**Kick-off: 750 W hot-swap power supply for the rack server**

Our servers need a slide-in supply that turns mains into 12 V. Two share the load; either must carry it alone while a technician changes the other from the hot aisle, without tools. A failed unit must not pull down the shared output. We expect 300,000 a year. Factory cost: 45 dollars at most.

**Electrical**
- Input 100 to 240 V, 50/60 Hz, through an IEC 60320 C14 inlet, 10 A at most.
- Output 12 V, 62.5 A; standby 12 V, 2 A.
- Full output for 10 ms after mains fails.
- Reinforced insulation from mains to output, to IEC 62368-1.

**The bay (fixed)**
- Clear space 87 mm wide, 41 mm high. The unit's front face sits flush with the mouth.
- Socket face 198 mm behind the mouth. It takes a 1.6 mm board tongue, centred, 27 positions at 2.54 mm pitch, underside 5 mm above the floor, tip at 207 mm.
- Left wall 1 mm thick, with a locking slot 5.5 to 14 mm behind the mouth, 7 to 30 mm above the floor.
- Floor key 2.5 mm wide, 2 mm high, centred 20 mm from the left wall, from 178.5 mm behind the mouth to the socket. An upturned unit must stop before it touches the socket.
- The roof is bare metal; the case must touch it electrically.

**Cooling**
- The server supplies no airflow. Air enters at the socket end at up to 40 °C and leaves to the aisle, at most 15 K warmer.

**Handling**
- Mass 1.0 kg at most.
- Locks itself when pushed home. One thumb releases it with under 15 N; a 50 N shove does no harm.
- Withstands an 80 N pull by hand, also with the lock still engaged.
- Nothing but the mains plug stands more than 45 mm out of the front.
- The cord must be secured against falling out, and a light must show a good output.

---

### What the bay and the socket leave us

The bay gives 87 × 41 × 198 mm. I take a body of 86 × 40 × 196 mm, with a board tongue 11 mm beyond it. The load cases are:

- **Current:** 750 W out, 24 W standby and about 80 W lost make 854 W, or 8.5 A at 100 V if the current is a clean sine.
- **Air:** 80 W at a 15 K rise needs 80 / (1.13 × 1.005 × 15) = 4.7 l/s.
- **Hands:** 80 N on the handle, latched or not; 50 N from a thumb on the release.

### Main choices

| Question | Taken | Weighed | Why it loses |
|---|---|---|---|
| Fan | One 40 mm fan, full body height | 38 mm fan between floor and roof | With a 36 mm bore against 38 mm and the same hub, 15% less area |
| | | Two 40 mm fans | 80 of 86 mm gone; the inlet's face needs 24 |
| Input | Boost stage charging a capacitor to 400 V | Plain rectifier | At a power factor near 0.6 it draws 14 A; the limit is 10 |
| Capacitor | Lying down | Standing | 40 mm on a board top at 6.6 mm; the roof film is at 38.8 |
| Case | Two steel pressings | Extruded sleeve | Needs two end pieces and must be threaded over a wired board |
| Release | One spring leaf with a grip | Pivoted lever, pin and coil spring | More pieces to buy and fit; cost |
| Handle | Moulded loop that also carries the light | Wire bail and separate light guide | One more piece and one more fitting; cost |

### A front panel with no room to spare

From the left, the panel holds the latch grip, the upright inlet, the handle and the fan. The fan is as high as the body, so floor and cover are cut away around it. The panel itself is the fan guard: four 1.8 mm spokes leave about 710 mm² open, against the fan's 790 mm² between hub and bore.

The handle stands out 35 mm. Its bar also anchors a hook-and-loop strap for the cord; over two turns of strap the reach is 37.4 mm.

### One lane of air past the hot parts

Air enters through 65 holes in the rear grille, about 1,450 mm². The boost and half-bridge switches share one finned sink, the bridge rectifier has another, and both stand in a lane before the fan. A foam baffle closes the easier way past the capacitor. Two 10 mm holes in it feed the line chokes.

The bridge loses 14 W on about 109 cm². At an assumed 35 W/m²K it runs 37 K above its air, so at worst 40 + 15 + 37 = 92 °C. The switch sink, 17 W on 141 cm², runs 34 K above its air. The low-voltage rectifiers and output switches, not modelled here, sit under the board, and soft pads carry their heat to the steel floor.

### Holding 12 V when mains or a neighbour fails

The capacitor is 470 µF. From 400 V down to 335 V it gives ½ × 470 µF × (400² − 335²) = 11.2 J. At 774 W / 0.95 = 815 W that lasts 13.8 ms, or 11.0 ms with a capacitor 20% low. On 50 Hz mains that low capacitor also ripples by 815 / (4π × 50 × 376 µF × 400) = 8.6 V either way; from the trough it lasts only 9.4 ms. Switches in series with the output cut a failed unit off the shared bus.

### Keeping 400 V away from the steel

Polycarbonate film 0.4 mm thick lines floor and roof, and the two films overlap by 4.5 mm down the sides. The left wall stays unlined for its first 74 mm, where the latch works. There the nearest choke is 3.9 mm from the leaf's rivets.

### A latch made of one leaf

The leaf is 16 × 0.8 mm, riveted inside the left wall. Two folded ears stand 2.2 mm out of the case. Going in, their 22° ramps bend the leaf; coming out, a square edge meets the slot. With the unit hard against the bay's right side they still reach 1.6 mm, right through the 1 mm bay wall.

- **Release:** 6EI × 2.2 / (51² × (3 × 74 − 51)) gives 4 N at the middle of the grip.
- **Shove:** the panel window stops the leaf after 3.8 mm. At 50 N, 17.5 mm out, the 14 mm wide section by the ears sees at most 590 MPa. Hardened 420 stainless stands about 1,200. With the push at the grip's tip, 29 mm out, the leaf's 10 mm wide tongue sees 1,080.
- **Pull while latched:** 80 N at a lever of at most 4.8 mm gives 257 MPa, and it turns the ears further into the slot.

### Earth contact and the wrong way up

Two spring arches stand 2.1 mm above the cover and press on the bay's roof. A keyway in the floor, 4 × 18 mm, clears the bay's key. An upturned unit meets the key 17.5 mm short, with its tongue 8.5 mm from the socket.

### Materials and processes at 300,000 a year

| Piece | Material | Process | What it asks of the shape |
|---|---|---|---|
| Base, cover | Galvanised steel 0.8; S350GD for the base, DX51D for the cover | Progressive die | One thickness, reliefs at bends, threads in drawn collars |
| Earthing fingers | 301 spring strip 0.25 | Die, then multi-slide | Wide radii |
| Latch leaf | 420 stainless 0.8 | Die while soft, then hardened and blackened | Wide radii, relieved corners |
| Latch grip | PC-ABS V0 | Moulding | Draft, even walls |
| Handle | Clear PC V0, frosted | Moulding | Draft, coring, slide pins for its holes |
| Liners | PC V0 film 0.4 | Steel-rule die, hot creases | Plain outlines |
| Baffle, pads, labels | Silicone foam, filled silicone, PET | Steel-rule die | No fine webs |
| Heat sinks | Aluminium 6063-T6 | Extruded, sawn, drilled, tapped | One constant section each |
| Main board, control card | FR4 | Etched; reflow, then wave | Surface parts kept clear of leaded pads |

Sheet of 1.2 mm would add about 170 g to roughly 340 g of steel and break the mass limit.

Fan, inlet, strap, LED, magnetics, semiconductors, capacitors and fasteners are catalogue or supplier parts.

### Order of assembly

1. Set standoffs and earth post in the base; rivet the leaf and push on its grip.
2. Screw on the handle, seat the LED, lay in liner and thermal pads.
3. Fit devices to sinks, and sinks, card and large parts to the board; solder; add capacitor bed, baffle and cushion.
4. Screw the board down; snap in the inlet and screw down its earth lug; fit the fan and plug in the leads.
5. Rivet the fingers to the cover and line it. Lower it, slide it 0.9 mm forward, drive five screws.
6. Add labels and strap.

### Check against the brief

| Target | Verdict |
|---|---|
| Bay 87 × 41, socket at 198 | Met: 86.4 over a dimple in the right wall, 40.1 over the label, 196 long; catch and arches are sprung. Tongue: met, underside at 5, tip at 207 |
| 45 mm in front | Met: 37.4 |
| Mass 1.0 kg | To be tested; 0.89 by the modelled parts' sum, without the boards' small parts |
| 10 A; both outputs | To be tested; 8.5 A worked out |
| Hold-up 10 ms | Missed on paper: 9.4 ms with a low capacitor at the ripple's trough. It needs a larger capacitor, or a converter that holds 12 V from below 335 V; then to be tested |
| Load shared; a failed unit does not pull down the output | To be tested |
| Reinforced insulation | To be tested; so is the insulation to the earthed steel, first at the unlined wall |
| Air 15 K warmer at most | To be tested; needs 43% of the fan's free 10.9 l/s |
| Self-locking; release under 15 N | Met: the ears pass through the bay wall; 4 N, no tool |
| 50 N shove | Met for strength at the grip's middle, 590 of 1,200 MPa. Not shown at its tip, where sharp corners add to the tongue's 1,080: the tongue must be widened and its corners rounded. The leaf bows back on its stop, so release under a hard shove is to be tested |
| 80 N pull | To be tested. The handle's bar sees 10 MPa, but the 14 mm panel strip between inlet and fan, taken as a free beam, sees about 270 MPa. The cover's DX51D may yield at that, so the base is galvanised S350GD, which stands at least 350 MPa; its tight bends and drawn collar need a trial pressing |
| Upturned unit stops | Met: 8.5 mm from the socket |
| Roof contact | Met: arches pressed 1.1 mm with the unit on the floor |
| Cord secured, light | Cord: met by the strap. Light: to be tested; the LED is in the handle, but its signal waits for the firmware |
| 45 dollars | Not costed; served by the one-leaf latch, the handle that guides the light and the two-piece case |

Still open: the latch does not force the cord out first, and a service rule alone doesn't settle that. A unit drawn with its cord in bares a tongue at 12 V and 62.5 A, which can burn a hand through a ring or tool. A safeguard against this is missed. Before release one contact of the tongue must be shortened, to part first and shut the main output off; the server's socket has to ground it. Which contact that can be is to be settled with the buyer, and how much shorter it must be is to be worked out from the time the output takes to fall. The model does not yet have the shortened contact. An arch pressed flush is near its stress limit; its set and fatigue must be worked out, and the arch lowered if they are too great. The mains stages exist only as calculations and need a prototype, and the supervisor's firmware is still to be written.

design.py (build123d, millimetres) builds the pieces and their assembly, and ends with product, the parts list, where each made piece names the folder of its shop programs. Its other words: bodies: what moves as one, the first standing still; joins: how the copies of a body hold; joints: a tree, each at 0 in the pose drawn; stops: copies that meet at the end of a range; cables: drawn only; order: each copy with the way it comes from, and how far; show: about six seconds of the product at work; part_of: the larger machine; in_place: wound, tied or threaded where it sits; limbs: a latch, tab or flap that bends as part of its piece; yearly: how many are made in a year; spec: the ratings, loads, sizes and flows of such a product; tools: tool points with their payload.

FILE: design.py
"""750 W hot-swap server power supply. x runs across the handle end, y toward the card edge."""
from math import atan, degrees, radians, tan

from build123d import *


# Case
width, length, height = 86, 196, 40
sheet, bend_r = 0.8, 0.8
corner = sheet + bend_r
relief = 1
wall_top = height - corner
lip_w, lip_end = 3.2, 35                      # the right wall's lips beside the fan
ledge_x, ledge_d = (10.5, 41.2), 10.5         # flange of the front panel under the cover
return_h, return_d = 30, 10                   # flange of the front panel inside the right wall
flange_z = 29                                 # lower edge of the cover's flanges
key_y, key_w, key_z = 134.5, 10, 28.5         # the cover's tab in the right wall
key_relief_z, key_relief = 34, (1.2, 3)
side_screw_y, side_screw_z = (40.5, 186), 33
top_screw = (33, 5.5)
sunk_d, sunk_hole, collar_h = 4.8, 3.6, 1
corner_hole, corner_hole_d = (6, 30), 3
side_holes, side_hole_d = [(81, 21), (86, 21.5), (79.5, 13.5)], 2.5
floor_notch_y, floor_notch = (37, 189), (6.5, 2.5)
dimple_y, dimple, dimple_r, dimple_h = 5.5, (7, 4.5), 1, 0.4
ear_z, ear_h = 17, 3.6                        # the grille's ears in notches of the walls
left_slot_y, left_slot_l = 166, 15
rear_slot_x, rear_slot_w = 14.5, 3
keyway_x, keyway = 20, (4, 18)                # for a key on the bay's floor, which stops an upturned unit 18 short
grille_z, vent, vent_pitch, vent_count = 8, (5, 4.5), (6.2, 5.7), (13, 5)

# 40 mm fan, holes 32 apart, and its guard
fan_x, fan_size, fan_depth, fan_pitch = 62.5, 40, 28, 32
fan_flange, fan_barrel, fan_bore, fan_hub, fan_shaft = 4, 42.6, 38, 21, 8
fan_play, fan_hole = 0.3, 3.4
guard, guard_diagonal, guard_hub, spoke = (38.4, 37), 38.4, 23.4, 1.8
boss_d, boss_h = 19.5, 1.2

# Inlet, IEC 60320 C14
inlet_x = 19.2
inlet_face, inlet_proud, inlet_cut, inlet_depth = (24, 32), 2.5, (20, 27.5), 16.5
recess, recess_depth = (16.3, 24.25), 17
pin, pin_pitch, earth_offset, pin_l, earth_l = (4, 2), 14, 4, 12, 15
tag_l, earth_tag_l = 7, 8  # solder tags

# Handle, light and strap
handle_x, handle_w, handle_reach, handle_z, bar = 36, 8, 35, (3.5, 37), 6.5
foot_l, foot_z = 12, (14, 23.5)
handle_screw_z, handle_pilot, led_z, led_pocket = (8.75, 33), (2.4, 9.5), 27, (3.2, 4.8)
draft, core_w, core_depth = 1, 2, 5.4
strap_z, strap_w, tape = 11.5, 13, 1.2
roll_at, roll_r = (38.5, -18), 5.1

# Latch
latch_z, leaf_h, leaf_t, leaf_r = 18.5, 16, 0.8, 3.2
leaf_x, leaf_root, leaf_end, joggle = 2.6, 53, 72.5, 20
catch_y, catch_out, catch_angle, catch_land, catch_r = 6, 2.2, 22, 1.5, 1.2
rivet_y, rivet_d, rivet_seat = (60, 67.5), 2.5, (3.8, 2.6)
tongue_l, tongue_h, peg_d, peg_h = 9, 10, 3, 0.4
latch_room = 3.8                                         # the leaf's travel in the front panel
grip_y, grip_l, grip_h, grip_t = -6, 23, 17, 4.4
catch_foot = sheet - 0.2                                 # the ramp begins inside the wall
catch_l = catch_land + (catch_foot + catch_out) / tan(radians(catch_angle))
catch_z = [latch_z + s * (leaf_h / 2 + catch_r + leaf_t / 2) for s in (-1, 1)]
latch_swing = degrees(atan(latch_room / leaf_root))

# Earthing fingers
finger_x, finger_w, finger_t, finger_r, arch_h, arch_r = (21, 32), 5.5, 0.25, 1, 3.6, 4
window_y, slot_y, window_w = (29, 39.5), (42, 45.2), 6.8
comb_y, comb_pitch, finger_end = (11, 18), 6, 41  # their common root and its rivets, under the warning label

label_t = 0.1
rating_y, rating_size = 121, (76, 132)
warning_at, warning_side = (27, 16), 19

# Liners, air baffle and thermal pads
film, liner_y, liner_side_y, liner_top = 0.4, (30, 150), (74, 37), 28.5
roof_y, skirt_z = (43, 181), 24
baffle_x, baffle_y, baffle_t, baffle_squeeze = (6, 43), 78.5, 4, 0.5
bleed_x, bleed_z, bleed_d = (15.5, 33.5), 16, 10
loom_x, loom_z, loom_notch = 36.5, 35.3, (5, 6)
gap_pad, gap_pads = (40, 10, 4), [(61.5, 158.5), (51, 188)]

# Main board
board_z, board_t, board_x, board_y = 5, 1.6, (3.5, 82.5), (31, 194.5)
deck = board_z + board_t
edge_end, edge_pitch, edge_count, edge_key, bevel = 207, 2.54, 27, 6, 1.1
edge_w = (edge_count + 0.5) * edge_pitch
edge_x = [width / 2 + (k - (edge_count - 1) / 2) * edge_pitch for k in range(edge_count)]
posts = [(x, y) for y in (37, 187) for x in (8, 78)] + [(40.5, 131.5)]
stud_at, cushion_at, washer_t, lug_t = (35.5, 24), (57, 102), 0.5, 0.8
bushes, flare = {3: (5.5, 4.2), 4: (7, 5.4)}, 1  # rivet bushes by their thread: body and spigot
mains_plug_at, mains_pitch, fan_plug_at, led_plug_at = (21, 37.3), 7.92, (7, 175), (7, 164.5)
relay_plugs = (47, 36), (39.5, 174.25)

# Heat sinks (length, reach of the fins, then the places of devices and feet along it)
web, sink_h, fin_t, fin_pitch, screw_gap = 5, 31, 1, 3, 4
device_z, pad_t, foot_tap, foot_drill = 19, 0.3, 7.5, 9.5
fin_z = [device_z + s * ((screw_gap + fin_t) / 2 + k * fin_pitch) for s, count in ((-1, 6), (1, 4)) for k in range(count)]
fin_floor = {"bridge": 4, "switch": 0}  # the bridge's sink floats beside mains pads, so its fins keep a reinforced clearance from the relay's coil pin
sinks = {"bridge": (32, 15, [0], (-8.5, 8.5)), "switch": (52, 10, [-17.5, -3, 8.5, 20], (-23, 11))}
sink_at = {"bridge": Location((77, 58.5, deck), (0, 0, 180)), "switch": Pos(48.5, 103, deck)}  # the fins of both stand in one lane
sink_feet = [tuple((sink_at[name] * Pos(web / 2, y)).position)[:2] for name in sinks for y in sinks[name][3]]
bridge_at = tuple(sink_at["bridge"].position)[:2]
boost_at, diode_at, low_at, high_at = [tuple((sink_at["switch"] * Pos(-pad_t, y)).position)[:2] for y in sinks["switch"][2]]
GBJ, TO247, TO220F = (30, 20, 4.6, 3.5, 9), (15.9, 21, 5, 5, 6.2), (10.2, 16, 4.7, 2.7, 3.2)  # wide, high, thick, thick at the screw, screw below the top

# Control card on its header
card_x, card_y, card_h, card_t = 4.4, (78, 131), 27, 1.6
header_at, header_pitch, header_z = (10, 87), 2.54, 3.5
header_y = [k * header_pitch for k in range(17) if k not in (7, 10)]  # the gaps keep the high-side pair apart
header_nets = "RTN PGND G1 VS BOP PGND G3 HB HO CS HOT VBIAS FB OK EN"

# Large parts (lead diameter and lead places in pin order, then where each part stands)
leads = {
    "Line choke": (1, [(7, -5), (7, 5), (-7, 5), (-7, -5)]),
    "Boost choke": (1, [(5.5, 0), (-5.5, 0)]),
    "Bulk capacitor": (1, [(5, 0), (-5, 0)]),
    "Transformer": (1.4, [(-6, -15), (12, -15), *[(s * (8 + 2.8 * k), -0.5) for s in (-1, 1) for k in range(4)], *[(x, 15) for x in (-7.5, -4.5, -1.5, 1.5, 4.5, 7.5)]]),
    "Standby transformer": (0.7, [(-6.75, -9), (-2.25, -9), (2.25, -9), (6.75, -9), (6.75, 9), (2.25, 9)]),
    "Bridge": (1.4, [(-3, 12.5), (-3, 2.5), (-3, -5), (-3, -12.5)]),
    "Boost MOSFET": (1.4, [(-2.6, 5.45), (-2.6, 0), (-2.6, -5.45)]),
    "Power switch": (0.8, [(-2.6, 2.54), (-6.4, 0), (-2.6, -2.54)]),
    "Boost diode": (0.8, [(-2.6, 2.54), (-2.6, -2.54)]),
    "Header": (0.7, [(0, y) for y in header_y]),
}
lead_l, lead_play = 2.8, 0.3
can_d, can_l, can_z = 30, 40, 15.5
large = {
    "L1": ("Line choke", (13, 64.5), -90), "L2": ("Line choke", (38.5, 64.5), -90), "L3": ("Boost choke", (74, 104), 0),
    "C6": ("Bulk capacitor", (25, 85.5), 0), "T1": ("Transformer", (61.5, 151), 0), "T2": ("Standby transformer", (27.5, 144), 0),
    "D1": ("Bridge", bridge_at, 180), "Q1": ("Boost MOSFET", boost_at, 0), "D2": ("Boost diode", diode_at, 0),
    "Q3": ("Power switch", low_at, 0), "Q2": ("Power switch", high_at, 0), "J3": ("Header", header_at, 0),
}
place = {ref: Location((*at, deck), (0, 0, turn)) for ref, (_, at, turn) in large.items()}

UP, DOWN, CUT = (Align.CENTER, Align.CENTER, Align.MIN), (Align.CENTER, Align.CENTER, Align.MAX), Mode.SUBTRACT
mid = sheet / 2


def on_left(y, z):
    return Location((0, y, z), (0, -90, 0))


def on_right(y, z):
    return Location((width, y, z), (0, 90, 0))


def on_front(x, z, y=0):
    return Location((x, y, z), (90, 0, 0))


fan_screws = [on_front(fan_x + a * fan_pitch / 2, height / 2 + b * fan_pitch / 2) for a in (-1, 1) for b in (-1, 1)]
side_screws = [wall(y, side_screw_z) for wall in (on_right, on_left) for y in side_screw_y]
roof_screw = Pos(*top_screw, height)
rivets = [on_left(y, latch_z) for y in rivet_y]
comb_rivets = [Pos(sum(finger_x) / 2 + s * comb_pitch / 2, sum(comb_y) / 2, height) for s in (-1, 1)]
bush_seats = [(Pos(*p) * Rot(X=180), bushes[4 if p == stud_at else 3][1]) for p in [*posts, stud_at]]
guard_at = on_front(fan_x, height / 2)
dimples = [on_right(dimple_y, height / 2) * Pos(Z=-depth) for depth in (0, sheet + 0.1)]  # the return's nests in the wall's
peg_at = Location((leaf_x - leaf_t / 2, grip_y - tongue_l / 2, latch_z), (0, -90, 0))


def block(x, y, z):
    return Solid.make_box(x[1] - x[0], y[1] - y[0], z[1] - z[0], Plane((x[0], y[0], z[0])))


def about(centre, size):
    return centre - size / 2, centre + size / 2


def folded(plane, points, span, t=sheet, r=bend_r):
    """Sheet along a middle line in one of the main planes; span runs along the third axis."""
    way = sum(plane.z_dir)
    with BuildPart() as strip:
        with BuildSketch(plane.offset(way * span[0])):
            with BuildLine():
                FilletPolyline(*points, radius=r + t / 2)
            trace(line_width=t)
        extrude(amount=way * (span[1] - span[0]))
    return strip.part


def countersink(d=sunk_d, hole=sunk_hole):
    with BuildPart() as tool:
        Cone(hole / 2, d / 2, (d - hole) / 2, align=DOWN)
        Cylinder(hole / 2, sheet, align=DOWN)
    return tool.part


def add_emboss(at, top, h):
    """Its walls fall at 45 degrees from the flat top."""
    form = extrude(Pos(Z=h) * top, -h, taper=-45, mode=Mode.PRIVATE)
    add(at * form)
    add(at * Pos(Z=-sheet) * form, mode=CUT)


def add_collars(screws):
    """Collars, tapped M3, in the second sheet under each screw."""
    with Locations(*[at * Pos(Z=-sheet) for at in screws]):
        Cylinder((3 + sheet) / 2, sheet + collar_h, align=DOWN)
        Cylinder(3 / 2, sheet + collar_h, align=DOWN, mode=CUT)


def add_leads(name, top=1):
    d, places = leads[name]
    with Locations(*[(*p, -lead_l) for p in places]):
        Cylinder(d / 2, lead_l + top, align=UP)


def make_base():
    boss_top, dimple_top = Circle(boss_d / 2), RectangleRounded(*dimple, dimple_r)
    fan_left, lip_x = fan_x - fan_size / 2 - fan_play, width - lip_w
    notch, panel_end, return_x = corner + sheet, width - sheet - corner - 0.1, width - sheet - mid - 0.1
    with BuildPart() as base:
        # Floor and side walls; the right wall has a lip above and below the fan
        add(folded(Plane.XZ, [(mid, wall_top), (mid, mid), (width - mid, mid), (width - mid, height - mid), (lip_x, height - mid)], (0, length)))
        add([block((lip_x, width), (lip_end, length), (wall_top, height)), block((lip_x, width), (0, sheet + relief), (wall_top, height)),
             block((lip_x, width), (lip_end, lip_end + 1.5), (wall_top - relief, height)),
             block((0, width), (0, notch), (0, corner)), block((0, sheet), (0, sheet + 0.3), (0, height)),
             block((fan_left, lip_x), (0, sheet + fan_depth + fan_play), (0, sheet))], mode=CUT)
        # Front panel, folded up from the floor, with its ledge and its return
        add([folded(Plane.YZ, [(notch, mid), (mid, mid), (mid, notch)], (notch, ledge_x[1])),
             block((0, fan_left), (0, sheet), (notch, height - sheet)), block((fan_left, panel_end), (0, sheet), (0, height))])
        add(block((ledge_x[0] - relief, fan_left), (0, sheet), (height - sheet - notch, height)), mode=CUT)
        add([folded(Plane.YZ, [(mid, height - sheet - notch), (mid, height - sheet - mid), (ledge_d, height - sheet - mid)], ledge_x),
             folded(Plane.XY, [(panel_end - 1, mid), (return_x, mid), (return_x, return_d)], about(height / 2, return_h))])
        # Fan guard
        with BuildSketch(Plane(guard_at)):
            Rectangle(*guard)
            Rectangle(guard_diagonal, guard_diagonal, rotation=45, mode=Mode.INTERSECT)
            Circle(guard_hub / 2, mode=CUT)
            for turn in (45, -45):
                Rectangle(2 * fan_size, spoke, rotation=turn, mode=CUT)
        extrude(amount=-sheet, mode=CUT)
        add_emboss(guard_at, boss_top, boss_h)
        # Inlet, latch, handle and light
        with BuildSketch(Plane.XZ):
            with Locations((inlet_x, height / 2)):
                RectangleRounded(*inlet_cut, 1)
            with Locations((leaf_x + latch_room / 2, latch_z)):
                RectangleRounded(leaf_t + latch_room, leaf_h + 1.4, 0.5)
            with Locations(*[(handle_x, z) for z in handle_screw_z]):
                Circle(3.2 / 2)
            with Locations((handle_x, led_z)):
                Circle(4.2 / 2)
        extrude(amount=-sheet, mode=CUT)
        with Locations(*fan_screws):
            Hole(4.4 / 2, sheet)
        # Walls
        with BuildSketch(Plane.YZ):  # slots for the catch
            with Locations(*[(catch_y + catch_l / 2, z) for z in catch_z]):
                RectangleRounded(catch_l + 2, leaf_t + 1.4, 0.5)
        extrude(amount=sheet, mode=CUT)
        with BuildSketch(Plane.YZ.offset(width)):
            with Locations((key_y, height)):
                RectangleRounded(key_w + 2 * relief, 2 * (height - key_z + 0.5), 2.5)
            with Locations((key_y, key_relief_z)):
                RectangleRounded(key_w + 2 * relief + 2 * key_relief[0], key_relief[1], 1)
            with Locations(*side_holes):
                Circle(side_hole_d / 2)
            with Locations(corner_hole):
                Circle(corner_hole_d / 2)
        extrude(amount=-3 * sheet, mode=CUT)
        with BuildSketch():
            with Locations((keyway_x, length)):
                RectangleRounded(keyway[0], 2 * keyway[1], 1)
        extrude(amount=sheet, mode=CUT)
        add(block((0, width), (length - sheet, length), about(ear_z, ear_h + 0.8)), mode=CUT)
        add([block((width - floor_notch[1], width), about(y, floor_notch[0]), (0, floor_notch[1])) for y in floor_notch_y], mode=CUT)
        add([at * countersink() for at in side_screws] + [at * countersink(*rivet_seat) for at in rivets], mode=CUT)
        for at in dimples:
            add_emboss(at, dimple_top, dimple_h)
        add_collars([roof_screw])
        add([at * countersink(spigot + flare, spigot) for at, spigot in bush_seats], mode=CUT)  # for the standoffs and the earth post
    return base.part


def make_cover():
    left, right, top = sheet + mid, width - sheet - mid, height - mid
    inner, rear = (sheet + corner, width - sheet - corner), length - corner - relief
    fan_left = fan_x - fan_size / 2 - fan_play
    with BuildPart() as cover:
        add(folded(Plane.XZ, [(left, flange_z), (left, top), (right, top), (right, flange_z)], (0, rear)))
        add([block((fan_left, width), (0, sheet + fan_depth + fan_play), (0, height)),
             block((width - lip_w - fan_play, width), (0, lip_end + fan_play), (0, height)),
             block((0, inner[0]), (0, sheet + relief), (0, height)),
             block((inner[1] - relief, width), about(key_y, key_w + 2 * relief), (0, height)),
             block((0, inner[0]), about(left_slot_y, left_slot_l), (wall_top - relief, height))], mode=CUT)
        # The tab that keys the cover into the right wall
        add(folded(Plane.XZ, [(inner[1] - relief, top), (width - mid, top), (width - mid, key_z)], about(key_y, key_w)))
        fillet(cover.edges().filter_by(Axis.X).group_by(Axis.Z)[0], 2)
        # Rear grille
        add(folded(Plane.YZ, [(rear, top), (length - mid, top), (length - mid, grille_z)], inner))
        add(block((0, width), (length - sheet, length), about(ear_z, ear_h)))
        add(block(about(rear_slot_x, rear_slot_w), (rear, length), (wall_top - 0.5, height)), mode=CUT)
        with BuildSketch(Plane.XZ.offset(-length)):
            with Locations((width / 2, (grille_z + wall_top - 0.5) / 2)), GridLocations(*vent_pitch, *vent_count):
                RectangleRounded(*vent, 0.5)
        extrude(amount=sheet, mode=CUT)
        # Windows for the earthing fingers, and the slots behind them
        with BuildSketch(Plane.XY.offset(height)):
            for y in (window_y, slot_y):
                with Locations(*[(x, sum(y) / 2) for x in finger_x]):
                    RectangleRounded(window_w, y[1] - y[0], 0.4)
        extrude(amount=-sheet, mode=CUT)
        add([roof_screw * countersink()] + [at * countersink(*rivet_seat) for at in comb_rivets], mode=CUT)
        add_collars(side_screws)
    return cover.part


def make_earthing_fingers():
    # Two leaves on one root under the cover; their tips stop under the webs behind the windows
    under, middle, pitch = height - sheet - finger_t / 2, sum(finger_x) / 2, finger_x[1] - finger_x[0]
    with BuildPart() as fingers:
        with BuildSketch(Plane.YZ.offset(middle)):
            with BuildLine():
                FilletPolyline((comb_y[0], under), (window_y[0] + 0.6, under), (sum(window_y) / 2, height + arch_h), (window_y[1] - 0.6, under), (finger_end, under),
                               radius=[r + finger_t / 2 for r in (finger_r, arch_r, finger_r)])
            trace(line_width=finger_t)
        extrude(amount=(pitch + finger_w) / 2, both=True)
        with BuildSketch():
            with Locations((middle, comb_y[1])):
                RectangleRounded(pitch - finger_w, finger_end, 1.5, align=(Align.CENTER, Align.MIN))
        extrude(amount=height + arch_h, mode=CUT)
        with Locations(*comb_rivets):
            Hole(rivet_seat[1] / 2, sheet + finger_t)
    return fingers.part


def make_latch_leaf():
    seat, run = sheet + leaf_t / 2, (leaf_x - sheet - leaf_t / 2) / tan(radians(joggle))
    with BuildPart() as leaf:
        add(folded(Plane.XY, [(seat, leaf_end), (seat, leaf_root + run), (leaf_x, leaf_root), (leaf_x, grip_y - tongue_l)], about(latch_z, leaf_h), leaf_t, leaf_r))
        with BuildSketch(Plane.YZ.offset(leaf_x)):
            with Locations((grip_y - tongue_l / 2, latch_z)):
                Rectangle(tongue_l, leaf_h)
                Rectangle(tongue_l, tongue_h, mode=CUT)
        extrude(amount=leaf_t, both=True, mode=CUT)
        fillet([e for k in (0, -1) for e in leaf.edges().filter_by(Axis.X).group_by(Axis.Y)[k]], 1.5)
        # The catch is two ears folded outward from the leaf's edges: a ramp going in, and coming out a square edge from the leaf to the tip
        add(folded(Plane.XZ, [(-catch_out, catch_z[0]), (leaf_x, catch_z[0]), (leaf_x, catch_z[1]), (-catch_out, catch_z[1])], (catch_y, catch_y + catch_l), leaf_t, catch_r))
        with BuildSketch():
            Polygon((-catch_out, catch_y + catch_land), (catch_foot, catch_y + catch_l), (-catch_out, catch_y + catch_l), align=None)
        extrude(amount=height, mode=CUT)
        with BuildSketch(Plane.YZ.offset(leaf_x)):  # reliefs beside the ears
            with Locations((catch_y + catch_l / 2, latch_z)), GridLocations(catch_l + 2 * relief, leaf_h, 2, 2):
                RectangleRounded(2 * relief, 2 * relief, 0.8)
        extrude(amount=leaf_t, both=True, mode=CUT)
        with Locations(*rivets):
            Hole(rivet_seat[1] / 2, sheet + leaf_t)
        # Half-sheared peg that snaps into the grip
        with Locations(peg_at):
            Cylinder(peg_d / 2, peg_h, align=UP)
        with Locations(peg_at * Pos(Z=-leaf_t)):
            Cylinder(peg_d / 2, peg_h, align=UP, mode=CUT)
    return leaf.part


def grip_slot():
    # For the leaf's tongue, with a lead-in for its peg
    with BuildPart() as slot:
        with BuildSketch(Plane.XZ):
            Rectangle(leaf_t + 0.25, tongue_h + 0.3)
        extrude(amount=tongue_l + 0.3, taper=draft / 2)
        with BuildSketch(Plane.XZ):
            Rectangle(leaf_t + 1.2, tongue_h + 1.2)
        extrude(amount=1.2, taper=25)
    return slot.part


def make_grip():
    """About the middle of its mouth."""
    with BuildPart() as grip:
        with BuildSketch(Plane.YZ):
            SlotOverall(2 * grip_l, grip_h)
        extrude(amount=grip_t / 2, both=True, taper=draft)
        fillet([e for k in (0, -1) for e in grip.faces().sort_by(Axis.X)[k].edges()], 1)
        split(bisect_by=Plane.XZ)
        add(grip_slot(), mode=CUT)
        with BuildSketch(Plane.YZ.offset(-grip_t / 2)):  # window for the peg and grooves for the thumb
            with Locations((-tongue_l / 2, 0)):
                Circle(peg_d / 2 + 0.15)
            for k, long in enumerate((13, 12.5, 8.5)):
                with Locations((-tongue_l - 3 - 3.4 * k, 0)):
                    SlotOverall(long, 1.9, rotation=90)
        extrude(amount=grip_t / 2, taper=draft, mode=CUT)
        fillet([e for f in grip.faces(Select.LAST).filter_by(Plane.YZ) if abs(f.center().X) < 0.01 for e in f.edges()], 0.5)
        with BuildSketch(Plane.YZ.offset(grip_t / 2)):  # shallow dish
            with Locations((-grip_l / 2 - 0.5, 0)):
                SlotOverall(grip_l - 7, grip_h - 7)
        extrude(amount=-0.3, taper=60, mode=CUT)
    return grip.part


def handle_pockets():
    # Pilots of the two screws and the pocket of the LED
    holes = [*[(z, handle_pilot) for z in handle_screw_z], (led_z, led_pocket)]
    return [on_front(0, z) * Solid.make_cone(d / 2, d / 2 - deep * tan(radians(draft / 2)), deep) for z, (d, deep) in holes]

def make_handle():
    """About the middle of its width, on the front panel."""
    low, high = handle_z
    with BuildPart() as handle:
        with BuildSketch(Plane.YZ) as loop:
            with Locations((0, (low + high) / 2)):
                RectangleRounded(2 * handle_reach, high - low, bar + 1)
                with Locations(((bar - handle_reach - foot_l) / 2, 0)):
                    RectangleRounded(handle_reach - bar - foot_l, high - low - 2 * bar, 2.5, mode=CUT)
            with Locations((0, sum(foot_z) / 2)):
                Rectangle(2 * foot_l + 4, foot_z[1] - foot_z[0], mode=CUT)
            fillet([v for v in loop.vertices() if abs(v.X + foot_l) < 0.01 and round(v.Y, 2) in foot_z], 1.5)
        extrude(amount=handle_w / 2, both=True, taper=draft)
        fillet([e for k in (0, -1) for e in handle.faces().sort_by(Axis.X)[k].edges()], 1)
        split(bisect_by=Plane.XZ)
        with BuildSketch(Plane.YZ.offset(-handle_w / 2)) as core:  # cored from the inlet's side for even walls
            with BuildLine():
                FilletPolyline((1 - foot_l, high - bar / 2), (bar / 2 - handle_reach, high - bar / 2), (bar / 2 - handle_reach, low + bar / 2), (1 - foot_l, low + bar / 2), radius=bar / 2 + 1)
            trace(line_width=core_w)
            with Locations((3.5 - foot_l, led_z + 0.5)):
                RectangleRounded(3.4, 4, 1)
            fillet(core.vertices().filter_by(lambda v: abs(v.X + foot_l - 1) < 0.01), 0.8)
        extrude(amount=core_depth, taper=draft, mode=CUT)
        fillet([e for f in handle.faces(Select.LAST).filter_by(Plane.YZ).group_by(Axis.X)[-1] for e in f.edges()], 0.6)
        add(handle_pockets(), mode=CUT)
    return handle.part


def make_strap():
    """Two turns round the handle's bar, and the tail rolled up."""
    (x, y), step = roll_at, tape + 0.2
    with BuildPart() as strap:
        with BuildSketch():
            with BuildLine():
                Line((x - roll_r, bar - handle_reach + tape), (x - roll_r, y))
                for k in range(6):
                    CenterArc((x - k % 2 * step / 2, y), roll_r - k * step / 2, 180 * (1 - k), -180)
            trace(line_width=tape)
            with Locations((handle_x, bar / 2 - handle_reach)):
                RectangleRounded(handle_w + 4 * tape, bar + 4 * tape, 1 + 2 * tape)
                RectangleRounded(handle_w, bar, 0.9, mode=CUT)
        extrude(amount=strap_w)
    return strap.part


def make_liner():
    inset = sheet + film / 2
    with BuildPart() as liner:
        add(folded(Plane.XZ, [(inset, liner_top), (inset, inset), (width - inset, inset), (width - inset, liner_top)], liner_y, film, 1))
        add([block((0, board_x[0]), (0, liner_side_y[0]), (0, height)), block((board_x[1], width), (0, liner_side_y[1]), (0, height))], mode=CUT)
        with Locations(*posts):
            Hole((bushes[3][0] + 1) / 2, 2)
    return liner.part


def make_roof_liner():
    """Its skirts line the cover's flanges and lap the floor's liner."""
    inset, top = 2 * sheet + film / 2, height - sheet - film / 2
    with BuildPart() as liner:
        add(folded(Plane.XZ, [(inset, skirt_z), (inset, top), (width - inset, top), (width - inset, skirt_z)], roof_y, film, 1))
        add(block((0, board_x[0] + relief), (0, liner_side_y[0]), (0, height)), mode=CUT)
    return liner.part


def make_baffle():
    """Shuts the way past the bulk capacitor, so that the air goes through the fins. Two holes cool the line chokes, and the notch holds the leads."""
    top = height - sheet - film + baffle_squeeze
    with BuildPart() as baffle:
        with BuildSketch():
            with Locations((sum(baffle_x) / 2, (deck + top) / 2)):
                RectangleRounded(baffle_x[1] - baffle_x[0], top - deck, 1)
            with Locations(*[(x, bleed_z) for x in bleed_x]):
                Circle(bleed_d / 2, mode=CUT)
            with Locations((loom_x, top)):
                RectangleRounded(loom_notch[0], 2 * loom_notch[1], 1.5, mode=CUT)
        extrude(amount=baffle_t)
    return baffle.part


def make_thermal_pad():
    with BuildPart() as pad:
        with BuildSketch():
            RectangleRounded(*gap_pad[:2], 1)
        extrude(amount=gap_pad[2])
    return pad.part


def make_rating_label():
    with BuildPart() as label:
        with BuildSketch():
            RectangleRounded(*rating_size, 2)
        extrude(amount=label_t)
    return label.part


def make_warning_label():
    with BuildPart() as label:
        with BuildSketch() as outline:
            Triangle(a=warning_side, b=warning_side, c=warning_side)
            fillet(outline.vertices(), 1)
        extrude(amount=label_t)
    return label.part


def make_fan_label():
    with BuildPart() as label:
        Cylinder(boss_d / 2, label_t, align=UP)
    return label.part


def board_holes():
    """Screws and the large parts' leads: x, y, diameter."""
    holes = [(*p, 3.5) for p in posts + sink_feet]
    for ref, (name, _, _) in large.items():
        d, places = leads[name]
        holes += [(*tuple((place[ref] * Pos(*p)).position)[:2], d + lead_play) for p in places]
    return holes


def make_main_board():
    # The board house bevels the card edge; here it is square
    with BuildPart() as board:
        with BuildSketch() as outline:
            with Locations((width / 2, sum(board_y) / 2)):
                Rectangle(board_x[1] - board_x[0], board_y[1] - board_y[0])
            with Locations((width / 2, board_y[1])):
                Rectangle(edge_w, 2 * (edge_end - board_y[1]))
            fillet(outline.vertices(), 1)
            with Locations((edge_x[edge_key], edge_end)):
                SlotOverall(2 * (edge_end - length - 2), 1.6, rotation=90, mode=CUT)
            for x, y, d in board_holes():
                with Locations((x, y)):
                    Circle(d / 2, mode=CUT)
        extrude(amount=board_t)
    return board.part


def make_control_card():
    """Its x runs along the supply from the header's first pin, its y up from the main board."""
    with BuildPart() as card:
        with BuildSketch():
            with Locations((sum(card_y) / 2 - header_at[1], card_h / 2)):
                RectangleRounded(card_y[1] - card_y[0], card_h, 1)
            with Locations(*[(y, header_z) for y in header_y]):
                Circle((leads["Header"][0] + lead_play) / 2, mode=CUT)
        extrude(amount=card_t)
    return card.part


def sink_section(name):
    with BuildSketch() as section:
        Rectangle(web, sink_h, align=Align.MIN)
        with Locations(*[(web, z) for z in fin_z if z > fin_floor[name]]):
            Rectangle(sinks[name][1], fin_t, align=(Align.MIN, Align.CENTER))
        fillet(section.vertices().filter_by(lambda v: v.X > 1 and v.Y > 0.1), 0.4)
    return section.sketch


def make_sink(name):
    """About the middle of its face's lower edge."""
    long, _, row, feet = sinks[name]
    with BuildPart() as sink:
        with BuildSketch(Plane.XZ):
            add(sink_section(name))
        extrude(amount=long / 2, both=True)
        with Locations(*[on_left(y, device_z) for y in row]):
            Hole(3 / 2, web)
        with Locations(*[(web / 2, y) for y in feet]):
            Cylinder(3 / 2, foot_tap, align=UP, mode=CUT)
            Cylinder(2.5 / 2, foot_drill, align=UP, mode=CUT)
    return sink.part


def make_bridge_sink():
    return make_sink("bridge")


def make_switch_sink():
    return make_sink("switch")


def make_switch_pad():
    """About its screw holes; its x runs along the sink. It laps the boost MOSFET's live back by 2.5."""
    long, _, row, _ = sinks["switch"]
    with BuildPart() as pad:
        with BuildSketch():
            with Locations((0, -4)):
                RectangleRounded(long + 4, 27, 1)
            with Locations(*[(y, 0) for y in row]):
                Circle(3.2 / 2, mode=CUT)
        extrude(amount=pad_t)
    return pad.part


# Bought parts, by their outsides: threads, teeth, serrations and windings are plain

def make_fan():
    """Its axis is z, from the outlet face."""
    with BuildPart() as fan:
        with BuildSketch():
            RectangleRounded(fan_size, fan_size, 2)
        extrude(amount=fan_depth)
        with BuildSketch(Plane.XY.offset(fan_flange)):
            Rectangle(fan_size, fan_size)
            Circle(fan_barrel / 2, mode=CUT)
        extrude(amount=fan_depth - 2 * fan_flange, mode=CUT)
        Hole(fan_bore / 2)
        with GridLocations(fan_pitch, fan_pitch, 2, 2):
            Hole(fan_hole / 2)
        with BuildSketch():
            Circle(fan_hub / 2)
            for turn in (45, -45):
                Rectangle(fan_bore + 1, spoke, rotation=turn)
        extrude(amount=fan_flange)
        Cylinder(fan_shaft / 2, fan_depth - 6, align=UP)
    return fan.part


def make_impeller():
    start, deep = fan_flange + 0.3, fan_depth - fan_flange - 2
    with BuildSketch(Plane.XY.offset(start + 1)) as blade:
        with Locations((fan_hub / 2 - 1, 0)):
            Rectangle((fan_bore - fan_hub) / 2 + 0.4, 1.4, align=(Align.MIN, Align.CENTER))
    with BuildPart() as impeller:
        with Locations((0, 0, start)):
            Cylinder(fan_hub / 2, deep, align=UP)
            Cylinder(fan_shaft / 2 + 0.05, deep - 4, align=UP, mode=CUT)
        with PolarLocations(0, 5):
            add(Solid.extrude_linear_with_rotation(blade.face(), (0, 0, 0), (0, 0, deep - 2), 65))
    return impeller.part


def make_inlet():
    """IEC 60320 C14, snap-in. About the middle of the panel's face; z points out."""
    with BuildPart() as inlet:
        with BuildSketch():
            RectangleRounded(*inlet_face, 2)
        extrude(amount=inlet_proud)
        fillet(inlet.faces().sort_by(Axis.Z)[-1].edges(), 0.6)
        with BuildSketch():
            RectangleRounded(inlet_cut[0] - 0.2, inlet_cut[1] - 0.2, 1)
        extrude(amount=-inlet_depth)
        with BuildSketch(Plane.YZ):  # snap barbs
            Polygon((inlet_cut[1] / 2 + 0.5, -sheet), (-inlet_cut[1] / 2 - 0.5, -sheet), (0.1 - inlet_cut[1] / 2, -6), (inlet_cut[1] / 2 - 0.1, -6), align=None)
        extrude(amount=4, both=True)
        with BuildSketch(Plane.XY.offset(inlet_proud)) as mouth:
            Rectangle(*recess)
            chamfer(mouth.vertices().group_by(Axis.X)[-1], 4.5)
            fillet(mouth.vertices(), 1.2)
        extrude(amount=-recess_depth, mode=CUT)
        with Locations(*pin_places):
            Box(*pin, 2 * inlet_depth, mode=CUT)
    return inlet.part


def make_pin(long, tag):
    """About its foot in the recess; the solder tag points down."""
    with BuildPart() as contact:
        Box(*pin, long, align=UP)
        chamfer(contact.faces().sort_by(Axis.Z)[-1].edges(), 0.6)
        Box(*pin, inlet_depth + inlet_proud - recess_depth, align=DOWN)
        Box(pin[0], 0.8, tag, align=DOWN)
    return contact.part


def make_ring_lug():
    with BuildPart() as lug:
        with BuildSketch():
            Circle(8 / 2)
            Rectangle(3, 6, align=(Align.CENTER, Align.MAX))
            Circle(4.3 / 2, mode=CUT)
        extrude(amount=lug_t)
        with Locations(on_front(0, 1.8, -5)):
            Cylinder(1.8, 5, align=UP)
    return lug.part


def make_toothed_washer():
    with BuildPart() as washer:
        Cylinder(8 / 2, washer_t, align=UP)
        Hole(4.3 / 2)
    return washer.part


def make_led():
    with BuildPart() as led:
        Cylinder(1.9, 1, align=UP)
        Cylinder(1.5, 5.16, align=UP)
        fillet(led.edges().sort_by(Axis.Z)[-1], 1.4)
        Box(3, 0.5, 4, align=DOWN)
    return led.part


def make_choke(name, d, wide, bore, turn=0):
    """A wound toroid, upright on its base."""
    with BuildPart() as choke:
        with Locations(Location((0, 0, 1 + d / 2)) * Rot(Z=turn) * Rot(X=90)):
            Cylinder(d / 2, wide)
            Cylinder(bore / 2, wide, mode=CUT)
        fillet(choke.edges().filter_by(GeomType.CIRCLE), (d - bore) / 5)
        Box(0.8 * d, wide, 2.5, rotation=(0, 0, turn), align=UP)
        add_leads(name)
    return choke.part


def make_transformer(name, x, y, z, core):
    """A taped ferrite core round its winding, on a pin base."""
    with BuildPart() as part:
        Box(x, y, 2, align=UP)
        Box(x, core, z, align=UP)
        with Locations((0, 0, z / 2 + 1)):
            Box(0.82 * x, y, 0.66 * z, mode=CUT)
            Cylinder(0.4 * x, 0.66 * z)
        add_leads(name)
    return part.part


def make_bulk_capacitor():
    """Lying over the board, its leads bent down."""
    with BuildPart() as can:
        with Locations(on_front(0, can_z, 2.5)):
            Cylinder(can_d / 2, can_l, align=DOWN)
        fillet(can.edges().filter_by(GeomType.CIRCLE), 1.5)
        add_leads("Bulk capacitor", can_z)
        with Locations(*[(x, 1, can_z) for x, _ in leads["Bulk capacitor"][1]]):
            Box(1.4, 3.4, 1.4)
    return can.part


def make_bed():
    """Adhesive between the bulk capacitor and the board."""
    with BuildPart() as bed:
        add(block(about(0, 16), (10, can_l - 5), (0, 3.5)))
        with Locations(on_front(0, can_z)):
            Cylinder(can_d / 2, can_l, align=DOWN, mode=CUT)
    return bed.part


def make_device(name, wide, high, thick, tab, over):
    """A power package, about the foot of its back."""
    low = device_z + over - high
    with BuildPart() as device:
        add([block((-tab, 0), about(0, wide), (low, device_z + over)), block((-thick, 0), about(0, wide), (low, device_z - 3.5))])
        with Locations(on_left(0, device_z)):
            Hole(3.2 / 2, thick)
        add_leads(name, low + 0.8)
        add([block((x - 0.5, -1), about(y, 1.2), (low + 0.2, low + 1)) for x, y in leads[name][1]])
    return device.part


def make_header():
    d, reach = leads["Header"][0], header_at[0] - card_x - card_t
    with BuildPart() as header:
        add(block((-reach, 2.5 - reach), (-header_pitch / 2, header_y[-1] + header_pitch / 2), about(header_z, 2.5)))
        add_leads("Header", header_z)
        with Locations(*[Location((0.6, y, header_z), (0, -90, 0)) for y in header_y]):
            Cylinder(d / 2 + 0.05, reach + lead_l + 0.6, align=UP)
    return header.part


def add_cross(z, size, deep):
    for turn in (0, 90):
        add(Location((0, 0, z), (0, 0, turn)) * block(about(0, size), about(0, size / 4), (-deep, 0)), mode=CUT)


def make_pan_screw(d, long, head, high, point=0.36):
    with BuildPart() as screw:
        Cylinder(d / 2, long, align=DOWN)
        chamfer(screw.edges().sort_by(Axis.Z)[0], point)
        Cylinder(head / 2, high, align=UP)
        fillet(screw.edges().sort_by(Axis.Z)[-1], high / 2)
        add_cross(high, head / 2, high / 2)
    return screw.part


def make_flat_screw():
    with BuildPart() as screw:
        Cone(sunk_hole / 2, sunk_d / 2, (sunk_d - sunk_hole) / 2, align=DOWN)
        Cylinder(3 / 2, 4, align=DOWN)
        add_cross(0, 2.4, 1)
    return screw.part


def make_rivet(grip):
    with BuildPart() as rivet:
        Cone(rivet_seat[1] / 2, rivet_seat[0] / 2, (rivet_seat[0] - rivet_seat[1]) / 2, align=DOWN)
        Cylinder(rivet_d / 2, grip, align=DOWN)
        with Locations((0, 0, -grip)):
            Cylinder(0.75 * rivet_d, 1, align=DOWN)
    return rivet.part


def make_bush(thread):
    """As set: its serrated shoulder stands on the floor, its spigot is flared flush underneath."""
    body, spigot = bushes[thread]
    with BuildPart() as bush:
        Cone((spigot + flare) / 2, spigot / 2, flare / 2, align=UP)
        Cylinder(spigot / 2, sheet, align=UP)
        with Locations((0, 0, sheet)):
            Cylinder(body / 2, board_z - sheet, align=UP)
        Hole(thread / 2)
    return bush.part


def make_cushion():
    with BuildPart() as cushion:
        Cone(6.7 / 2, 8 / 2, 4, align=DOWN)
    return cushion.part


pin_places = [(-earth_offset / 2, pin_pitch / 2), (-earth_offset / 2, -pin_pitch / 2), (earth_offset / 2, 0)]
inlet_at, fan_at = on_front(inlet_x, height / 2), Location((fan_x, sheet, height / 2), (-90, 0, 0))
pins = [inlet_at * Pos(*p, inlet_proud - recess_depth) for p in pin_places]
pad_at = sink_at["switch"] * Plane.YZ.location * Pos(0, device_z, -pad_t)
device_screws = [place[ref] * on_left(0, device_z) * Pos(Z=case[3]) for ref, case in zip(("D1", "Q1", "D2", "Q3", "Q2"), (GBJ, TO247, *3 * [TO220F]))]

if __name__ == "__main__":
    standoff, flat_screw, contact = make_bush(3), make_flat_screw(), make_pin(pin_l, tag_l)
    leaf_rivet, comb_rivet = make_rivet(sheet + leaf_t), make_rivet(sheet + finger_t)
    board_screw, sink_screw, device_screw = [make_pan_screw(3, long, 5.6, 2.4) for long in (6, 8, 10)]
    fan_screw, handle_screw = make_pan_screw(4, 6, 7, 2.6), make_pan_screw(2.9, 9.5, 5.5, 2.4, 1.1)
    line_choke, switch = make_choke("Line choke", 22, 13, 7), make_device("Power switch", *TO220F)
    assembly = Compound(children=[
        Pos() * make_base(),  # Base-1
        Pos() * make_cover(),  # Cover-1
        Pos() * make_earthing_fingers(),  # Earthing fingers-1
        *[at * comb_rivet for at in comb_rivets],  # Finger rivet
        Pos() * make_latch_leaf(),  # Latch leaf-1
        Pos(leaf_x, grip_y, latch_z) * make_grip(),  # Latch grip-1
        *[at * leaf_rivet for at in rivets],  # Rivet
        Pos(X=handle_x) * make_handle(),  # Handle-1
        *[on_front(handle_x, z, sheet) * Rot(X=180) * handle_screw for z in handle_screw_z],  # Handle screw
        on_front(handle_x, led_z, 1) * make_led(),  # Status LED-1
        Pos(Z=strap_z) * make_strap(),  # Cord strap-1
        fan_at * make_fan(),  # Fan-1
        fan_at * make_impeller(),  # Impeller-1
        *[at * fan_screw for at in fan_screws],  # Fan screw
        inlet_at * make_inlet(),  # Inlet-1
        *[at * contact for at in pins[:2]],  # Inlet pin
        pins[2] * make_pin(earth_l, earth_tag_l),  # Inlet earth pin-1
        *[Pos(*p) * standoff for p in posts],  # Standoff
        Pos(*stud_at) * make_bush(4),  # Earth post-1
        Pos(*stud_at, board_z) * make_toothed_washer(),  # Toothed washer-1
        Pos(*stud_at, board_z + washer_t) * Rot(Z=-90) * make_ring_lug(),  # Earth lug-1
        Pos(*stud_at, board_z + washer_t + lug_t) * make_pan_screw(4, 6, 8, 3.1, 0.48),  # Earth screw-1
        Pos() * make_liner(),  # Liner-1
        Pos() * make_roof_liner(),  # Roof liner-1
        *[Pos(*p, sheet) * make_thermal_pad() for p in gap_pads],  # Thermal pad
        on_front(0, 0, baffle_y + baffle_t) * make_baffle(),  # Air baffle-1
        Pos(Z=board_z) * make_main_board(),  # Main board-1
        Pos(*cushion_at, board_z) * make_cushion(),  # Cushion-1
        *[Pos(*p, deck) * board_screw for p in posts],  # Board screw
        Plane.YZ.location * Pos(header_at[1], deck, card_x) * make_control_card(),  # Control card-1
        place["J3"] * make_header(),  # Header-1
        *[place[ref] * line_choke for ref in ("L1", "L2")],  # Line choke
        place["L3"] * make_choke("Boost choke", 30, 17, 9, 90),  # Boost choke-1
        place["C6"] * make_bulk_capacitor(),  # Bulk capacitor-1
        place["C6"] * make_bed(),  # Capacitor bed-1
        place["T1"] * make_transformer("Transformer", 36, 35, 28, 17.5),  # Transformer-1
        place["T2"] * make_transformer("Standby transformer", 20, 21, 16, 6),  # Standby transformer-1
        sink_at["bridge"] * make_bridge_sink(),  # Bridge sink-1
        sink_at["switch"] * make_switch_sink(),  # Switch sink-1
        pad_at * make_switch_pad(),  # Switch pad-1
        place["D1"] * make_device("Bridge", *GBJ),  # Bridge-1
        place["D2"] * make_device("Boost diode", *TO220F),  # Boost diode-1
        place["Q1"] * make_device("Boost MOSFET", *TO247),  # Boost MOSFET-1
        *[place[ref] * switch for ref in ("Q2", "Q3")],  # Power switch
        *[at * device_screw for at in device_screws],  # Device screw
        *[Location((*p, board_z), (180, 0, 0)) * sink_screw for p in sink_feet],  # Sink screw
        *[at * flat_screw for at in [*side_screws, roof_screw]],  # Cover screw
        Pos(width / 2, rating_y, height) * make_rating_label(),  # Rating label-1
        Pos(*warning_at, height) * make_warning_label(),  # Warning label-1
        guard_at * Pos(Z=boss_h) * make_fan_label(),  # Fan label-1
    ])


def copies(name, count):
    return [f"{name}-{k + 1}" for k in range(count)]


def made(name, material, finish, **more):
    return {name: {"folder": name.lower().replace(" ", "_"), "material": material, "finish": finish, **more}}


def rivet_bush(d, pitch, grams):
    return {"bought": f"serrated rivet bush M{d} x {board_z}, for 0.7 to 0.9 sheet, as set", "material": "free-cutting steel 11SMnPb30", "finish": "zinc steel", "grams": grams,
            "set": True, "threads": [{"male": False, "d": d, "pitch": pitch, "from": [0, 0, board_z], "to": [0, 0, 0]}]}


def put(names, way, travel=60):
    return {"put": names, "from": way, "travel": travel}


def wire(d, colour, *points):
    """A lead through points, each given with the way it runs there."""
    return {"d": d, "finish": f"{colour} plastic", "through": [["case", list(p), list(way)] for p, way in points]}


ABOVE, BELOW, FRONT, REAR, LEFT, RIGHT = (0, 0, 1), (0, 0, -1), (0, -1, 0), (0, 1, 0), (-1, 0, 0), (1, 0, 0)
FAN = "fan 40 x 40 x 28 12 V 6 W 23 CFM 400 Pa, four wires"
INLET = "mains inlet IEC 60320 C14 250 V 10 A, snap-in for 0.8 panel"
RIVET = {"material": "cold-heading steel C10C", "finish": "zinc steel", "grams": 0.15, "set": True}
live_tag, neutral_tag, earth_tag = [tuple((at * Pos(Z=-long)).position) for at, long in zip(pins, (tag_l, tag_l, earth_tag_l))]
magnetics = [*copies("Line choke", 2), "Boost choke-1", "Bulk capacitor-1", "Transformer-1", "Standby transformer-1"]
on_switch_sink = ["Boost MOSFET-1", "Boost diode-1", *copies("Power switch", 2)]

product = {
    "name": "750 W hot-swap server power supply",
    "yearly": 300000,
    "part_of": "rack server",
    "pieces": {
        **made("Base", "galvanised steel S350GD", "zinc steel"),
        **made("Cover", "galvanised steel DX51D", "zinc steel"),
        **made("Earthing fingers", "stainless spring steel 301", "stainless steel", flexible=True),
        **made("Latch leaf", "stainless steel 420", "blackened steel"),
        **made("Latch grip", "PC-ABS V0", "#e0621f plastic"),
        **made("Handle", "PC V0", "frosted clear"),
        **made("Liner", "PC V0", "black plastic", flexible=True),
        **made("Roof liner", "PC V0", "black plastic", flexible=True),
        **made("Rating label", "PET", "white plastic"),
        **made("Warning label", "PET", "#f0d060 plastic"),
        **made("Fan label", "PET", "light grey plastic"),
        **made("Main board", "FR4", "green plastic"),
        **made("Control card", "FR4", "green plastic"),
        **made("Bridge sink", "aluminium 6063-T6", "aluminium"),
        **made("Switch sink", "aluminium 6063-T6", "aluminium"),
        # The pads are ceramic-filled, 3 W/mK: the switch pad glass-reinforced, the thermal pads a soft gap filler
        **made("Switch pad", "silicone", "grey rubber"),
        **made("Thermal pad", "silicone", "grey rubber"),
        **made("Air baffle", "foam", "black rubber"),  # closed-cell silicone foam, UL 94 V-0
        # Losses are those at 100 V and full load. A unit of several materials is given its main one
        "Fan": {"bought": FAN, "material": "PBT-GF30 V0", "finish": "black plastic", "grams": 34},
        "Impeller": {"bought": FAN, "material": "PBT-GF30 V0", "finish": "black plastic", "grams": 14},
        "Inlet": {"bought": INLET, "material": "PA6-GF30 V0", "finish": "black plastic", "grams": 7},
        "Inlet pin": {"bought": INLET, "material": "brass C260", "finish": "nickel", "grams": 1},
        "Inlet earth pin": {"bought": INLET, "material": "brass C260", "finish": "nickel", "grams": 1},

        "Cord strap": {"bought": "hook-and-loop cable strap 13 x 150", "material": "fabric", "finish": "black fabric", "grams": 1},
        "Status LED": {"bought": "LED 3", "finish": "green plastic"},
        "Header": {"bought": "right-angle pin header 1 x 17, 2.54 pitch, two pins left out", "material": "PA6-GF30 V0", "finish": "black plastic", "grams": 2},
        "Line choke": {"bought": "common-mode choke 2 x 4 mH 10 A, 22 x 13, loss 2.5 W", "material": "copper", "finish": "copper", "grams": 22},
        "Boost choke": {"bought": "powder toroid choke 600 uH 9 A, 30 x 17, loss 7 W", "material": "copper", "finish": "copper", "grams": 65},
        "Bulk capacitor": {"bought": "electrolytic capacitor 470 uF 450 V 105 C, 30 x 40, long wire leads formed for lying", "material": "aluminium", "finish": "#1c2a4a plastic", "grams": 42},
        "Transformer": {"bought": "resonant transformer PQ35, 16:1:1, 10 uH series, 100 uH magnetising, 36 x 35 x 28, loss 7 W", "material": "ferrite", "finish": "#d8b020 plastic", "grams": 110},
        "Standby transformer": {"bought": "flyback transformer EF20, 102:12:18 turns, 1.3 mH, triple-insulated output, core taped, 20 x 21 x 16, loss 1 W", "material": "ferrite", "finish": "#d8b020 plastic", "grams": 13},
        "Bridge": {"bought": "bridge rectifier GBJ1506 600 V 15 A, loss 14 W", "material": "epoxy", "finish": "black plastic", "grams": 7},
        "Boost diode": {"bought": "silicon carbide diode 650 V 8 A TO-220F, loss 3 W", "material": "epoxy", "finish": "black plastic", "grams": 2},
        "Boost MOSFET": {"bought": "MOSFET 650 V 0.045 ohm TO-247, loss 8 W", "material": "epoxy", "finish": "black plastic", "grams": 6},
        "Power switch": {"bought": "MOSFET 600 V 0.12 ohm TO-220F, loss 3 W", "material": "epoxy", "finish": "black plastic", "grams": 2},
        "Capacitor bed": {"bought": "neutral-cure silicone adhesive, UL 94 V-0", "material": "silicone", "finish": "white rubber", "grams": 0.7},
        "Cushion": {"bought": "FOOT 8x4"},
        "Earth lug": {"bought": "crimp ring terminal M4, 1 mm2", "material": "copper", "finish": "tin", "grams": 0.7},
        "Toothed washer": {"bought": "toothed lock washer DIN 6798 J M4", "material": "spring steel", "finish": "zinc steel", "grams": 0.14},
        "Rivet": {"bought": "thin-sheet countersunk rivet 2.5 x 4, 90 degree head 3.8, as set", **RIVET},
        "Finger rivet": {"bought": "thin-sheet countersunk rivet 2.5 x 3.5, 90 degree head 3.8, as set", **RIVET},
        "Cover screw": {"bought": "undercut flat head screw M3 x 4, head 4.8, cross recess, thread lock", "material": "bolt steel 23MnB4", "finish": "zinc steel", "grams": 0.25,
                        "threads": [{"male": True, "d": 3, "pitch": 0.5, "from": [0, 0, -0.6], "to": [0, 0, -4]}]},
        "Fan screw": {"bought": "thread-forming pan head screw for plastics 4 x 6, head 7, cross recess", "material": "bolt steel 23MnB4", "finish": "nickel", "grams": 1,
                      "threads": [{"male": True, "d": 4, "pitch": -1.8, "from": [0, 0, 0], "to": [0, 0, -6]}]},
        "Standoff": rivet_bush(3, 0.5, 0.6),
        "Earth post": rivet_bush(4, 0.7, 0.9),
        "Earth screw": {"bought": "ISO7045 M4x6"},
        "Board screw": {"bought": "ISO7045 M3x6 thread lock"},
        "Device screw": {"bought": "ISO7045 M3x10 thread lock"},
        "Sink screw": {"bought": "ISO7045 M3x8 thread lock"},
        "Handle screw": {"bought": "TAPPING 2.9x9.5"},
    },
    "bodies": {"case": ["Base-1"], "impeller": ["Impeller-1"]},
    "joins": [
        *[[name, "Base-1", "stake"] for name in [*copies("Standoff", len(posts)), "Earth post-1"]],
        ["Latch grip-1", "Latch leaf-1", "snap"], ["Inlet-1", "Base-1", "snap"],
        ["Status LED-1", "Handle-1", "glue"],
        ["Cord strap-1", "Handle-1", "tie"],  # it holds by its own hooks and loops
        # Liners, labels, thermal pads and cushion are self-adhesive; the baffle is set in silicone adhesive and steadies the card
        *[[name, "Base-1", "glue"] for name in ("Liner-1", "Fan label-1", *copies("Thermal pad", 2))], ["Air baffle-1", "Control card-1", "glue"],
        *[[name, "Cover-1", "glue"] for name in ("Roof liner-1", "Rating label-1", "Warning label-1")],
        *[[name, "Main board-1", "solder"] for name in [*magnetics, *on_switch_sink, "Bridge-1", "Header-1"]],
        ["Header-1", "Control card-1", "solder"],
        *[[name, "Main board-1", "glue"] for name in ("Boost choke-1", "Capacitor bed-1", "Cushion-1", "Air baffle-1")], ["Bulk capacitor-1", "Capacitor bed-1", "glue"],
    ],
    "joints": [{"name": "fan", "type": "hinge", "on": "case", "moves": "impeller", "at": [fan_x, 0, height / 2], "axis": REAR}],
    "limbs": [{"name": "latch", "of": "Latch leaf-1", "box": [[-catch_out - 1, grip_y - tongue_l - 1, 0], [2 * leaf_x, leaf_root, height]],
               "at": [leaf_x, leaf_root, latch_z], "axis": ABOVE, "range": [0, round(latch_swing, 1) - 0.05], "with": ["Latch grip-1"]}],
    "stops": [{"joint": "latch", "at": round(latch_swing, 1) - 0.05, "between": ["latch", "Base-1"]}],
    "cables": [
        # The inlet comes with its leads soldered and sleeved: live and neutral in a JST VH plug, earth in the ring lug. The plugs' housings are left out
        wire(2.4, "brown", (live_tag, REAR), ((23, 31, 32), REAR), ((mains_plug_at[0] + mains_pitch / 2, mains_plug_at[1], deck + 10), BELOW)),
        wire(2.4, "blue", (neutral_tag, REAR), ((13, 27, 20), ABOVE), ((15, 32, 28), REAR), ((mains_plug_at[0] - mains_pitch / 2, mains_plug_at[1], deck + 10), BELOW)),
        wire(2.4, "#7fb820", (earth_tag, REAR), ((28, 27, 22), RIGHT), ((27, 28, 14), LEFT), ((21, 26, 10), BELOW), ((stud_at[0] - 10, stud_at[1], board_z + washer_t + 1.8), RIGHT)),
        # Fan and relay (their wires as one) and LED cross the mains side in reinforced sleeving, held in the baffle's notch
        wire(2.6, "black", ((fan_x - 17, sheet + fan_depth, 33), REAR), *[((loom_x + 1, y, loom_z), REAR) for y in (55, 130)], ((*fan_plug_at, deck + 6), BELOW)),
        wire(1.8, "white", ((*relay_plugs[0], deck + 10), ABOVE), *[((loom_x + 1, y, loom_z + 2.3), REAR) for y in (60, 130)], ((*relay_plugs[1], deck + 10), BELOW)),
        *[wire(1.2, colour, ((handle_x + side, 5, led_z), REAR), *[((loom_x - 1.5, y, loom_z + side), REAR) for y in (40, 130)], ((led_plug_at[0], led_plug_at[1] + side, deck + 6), BELOW))
          for side, colour in ((-1, "black"), (1, "red"))],
    ],
    "order": [
        {"put": ["Base-1"]},
        put([*copies("Standoff", len(posts)), "Earth post-1"], ABOVE),
        {"put": ["Latch leaf-1"], "path": [[latch_room - 0.2, 0, 0], [0, 20, 0], [0, 0, 40]]},
        put(copies("Rivet", 2), LEFT, 10), put(["Latch grip-1"], FRONT, 15),
        put(["Handle-1"], FRONT, 10), put(copies("Handle screw", 2), REAR, 15), put(["Status LED-1"], REAR, 10),
        put(["Liner-1"], ABOVE), put(copies("Thermal pad", 2), ABOVE),
        # The boards come with their small parts. The leaded ones are wave soldered in a pallet that masks the reflowed ones, before bed, baffle and cushion
        # The bridge is insulated, and lies on thermal grease
        {"group": "bridge", "steps": [{"put": ["Bridge sink-1"]}, put(["Bridge-1"], RIGHT), put(["Device screw-1"], RIGHT)]},
        {"group": "switches", "steps": [{"put": ["Switch sink-1"]}, put(["Switch pad-1"], LEFT), put(on_switch_sink, LEFT), put(copies("Device screw", 5)[1:], LEFT)]},
        {"group": "card", "steps": [{"put": ["Control card-1"]}, put(["Header-1"], RIGHT)]},
        {"group": "board", "steps": [{"put": ["Main board-1"]}, put(["@bridge"], ABOVE), put(["@switches"], ABOVE), put(copies("Sink screw", 4), BELOW),
                                     put(["@card"], ABOVE), put(magnetics, ABOVE), {"put": ["Capacitor bed-1"], "in_place": "poured"}, put(["Air baffle-1"], ABOVE), put(["Cushion-1"], BELOW)]},
        put(["@board"], ABOVE), put(copies("Board screw", len(posts)), ABOVE),
        put(["Inlet-1", *copies("Inlet pin", 2), "Inlet earth pin-1"], FRONT, 30),
        put(["Toothed washer-1"], ABOVE), put(["Earth lug-1"], ABOVE), put(["Earth screw-1"], ABOVE),
        put(["Fan-1", "Impeller-1"], ABOVE), put(copies("Fan screw", 4), FRONT, 15),
        {"group": "cover", "steps": [{"put": ["Cover-1"]}, put(["Earthing fingers-1"], BELOW, 10), put(copies("Finger rivet", 2), ABOVE, 10), put(["Roof liner-1"], BELOW)]},
        {"put": ["@cover"], "path": [[0, sheet + 0.1, 0], [0, 0, 60]]},
        put(copies("Cover screw", 2), RIGHT, 10), put(copies("Cover screw", 4)[2:], LEFT, 10), put(["Cover screw-5"], ABOVE, 10),
        put(["Rating label-1", "Warning label-1"], ABOVE, 10), put(["Fan label-1"], FRONT, 10),
        {"put": ["Cord strap-1"], "in_place": "wound"},
    ],
    "show": [{"light": True, "seconds": 0.5}, {"move": {"fan": 2160}, "seconds": 3, "steady": True}, {"light": False, "seconds": 0.5},
             {"move": {"latch": round(latch_swing, 1) - 0.05}, "seconds": 1}, {"move": {"latch": 0}, "seconds": 1}],
    "spec": {
        "size": [width, None, height], "grams": 890, "volts": 230, "watts": 750,  # it takes 100 to 240 V; the watts are its output
        "mates": [["Inlet-1", "C14"], ["Fan-1", "fan 40"], ["Base-1", "fan 40 seat"]],
        "swap": {"pull": FRONT, "grip": "Handle-1", "release": "latch", "tools": False},
        "air": {"in": REAR, "watts": 80, "rise": 15},
        # The main board is live too, up to its barrier, but not at its card edge; all are given the bulk capacitor's volts
        "live": {name: 400 for name in [*on_switch_sink, *magnetics, "Bridge-1", "Switch sink-1", "Control card-1", "Header-1"]},
        "loads": [{"on": "Handle-1", "newtons": 80, "way": FRONT, "at": [handle_x, bar - handle_reach, height / 2]}],
    },
}
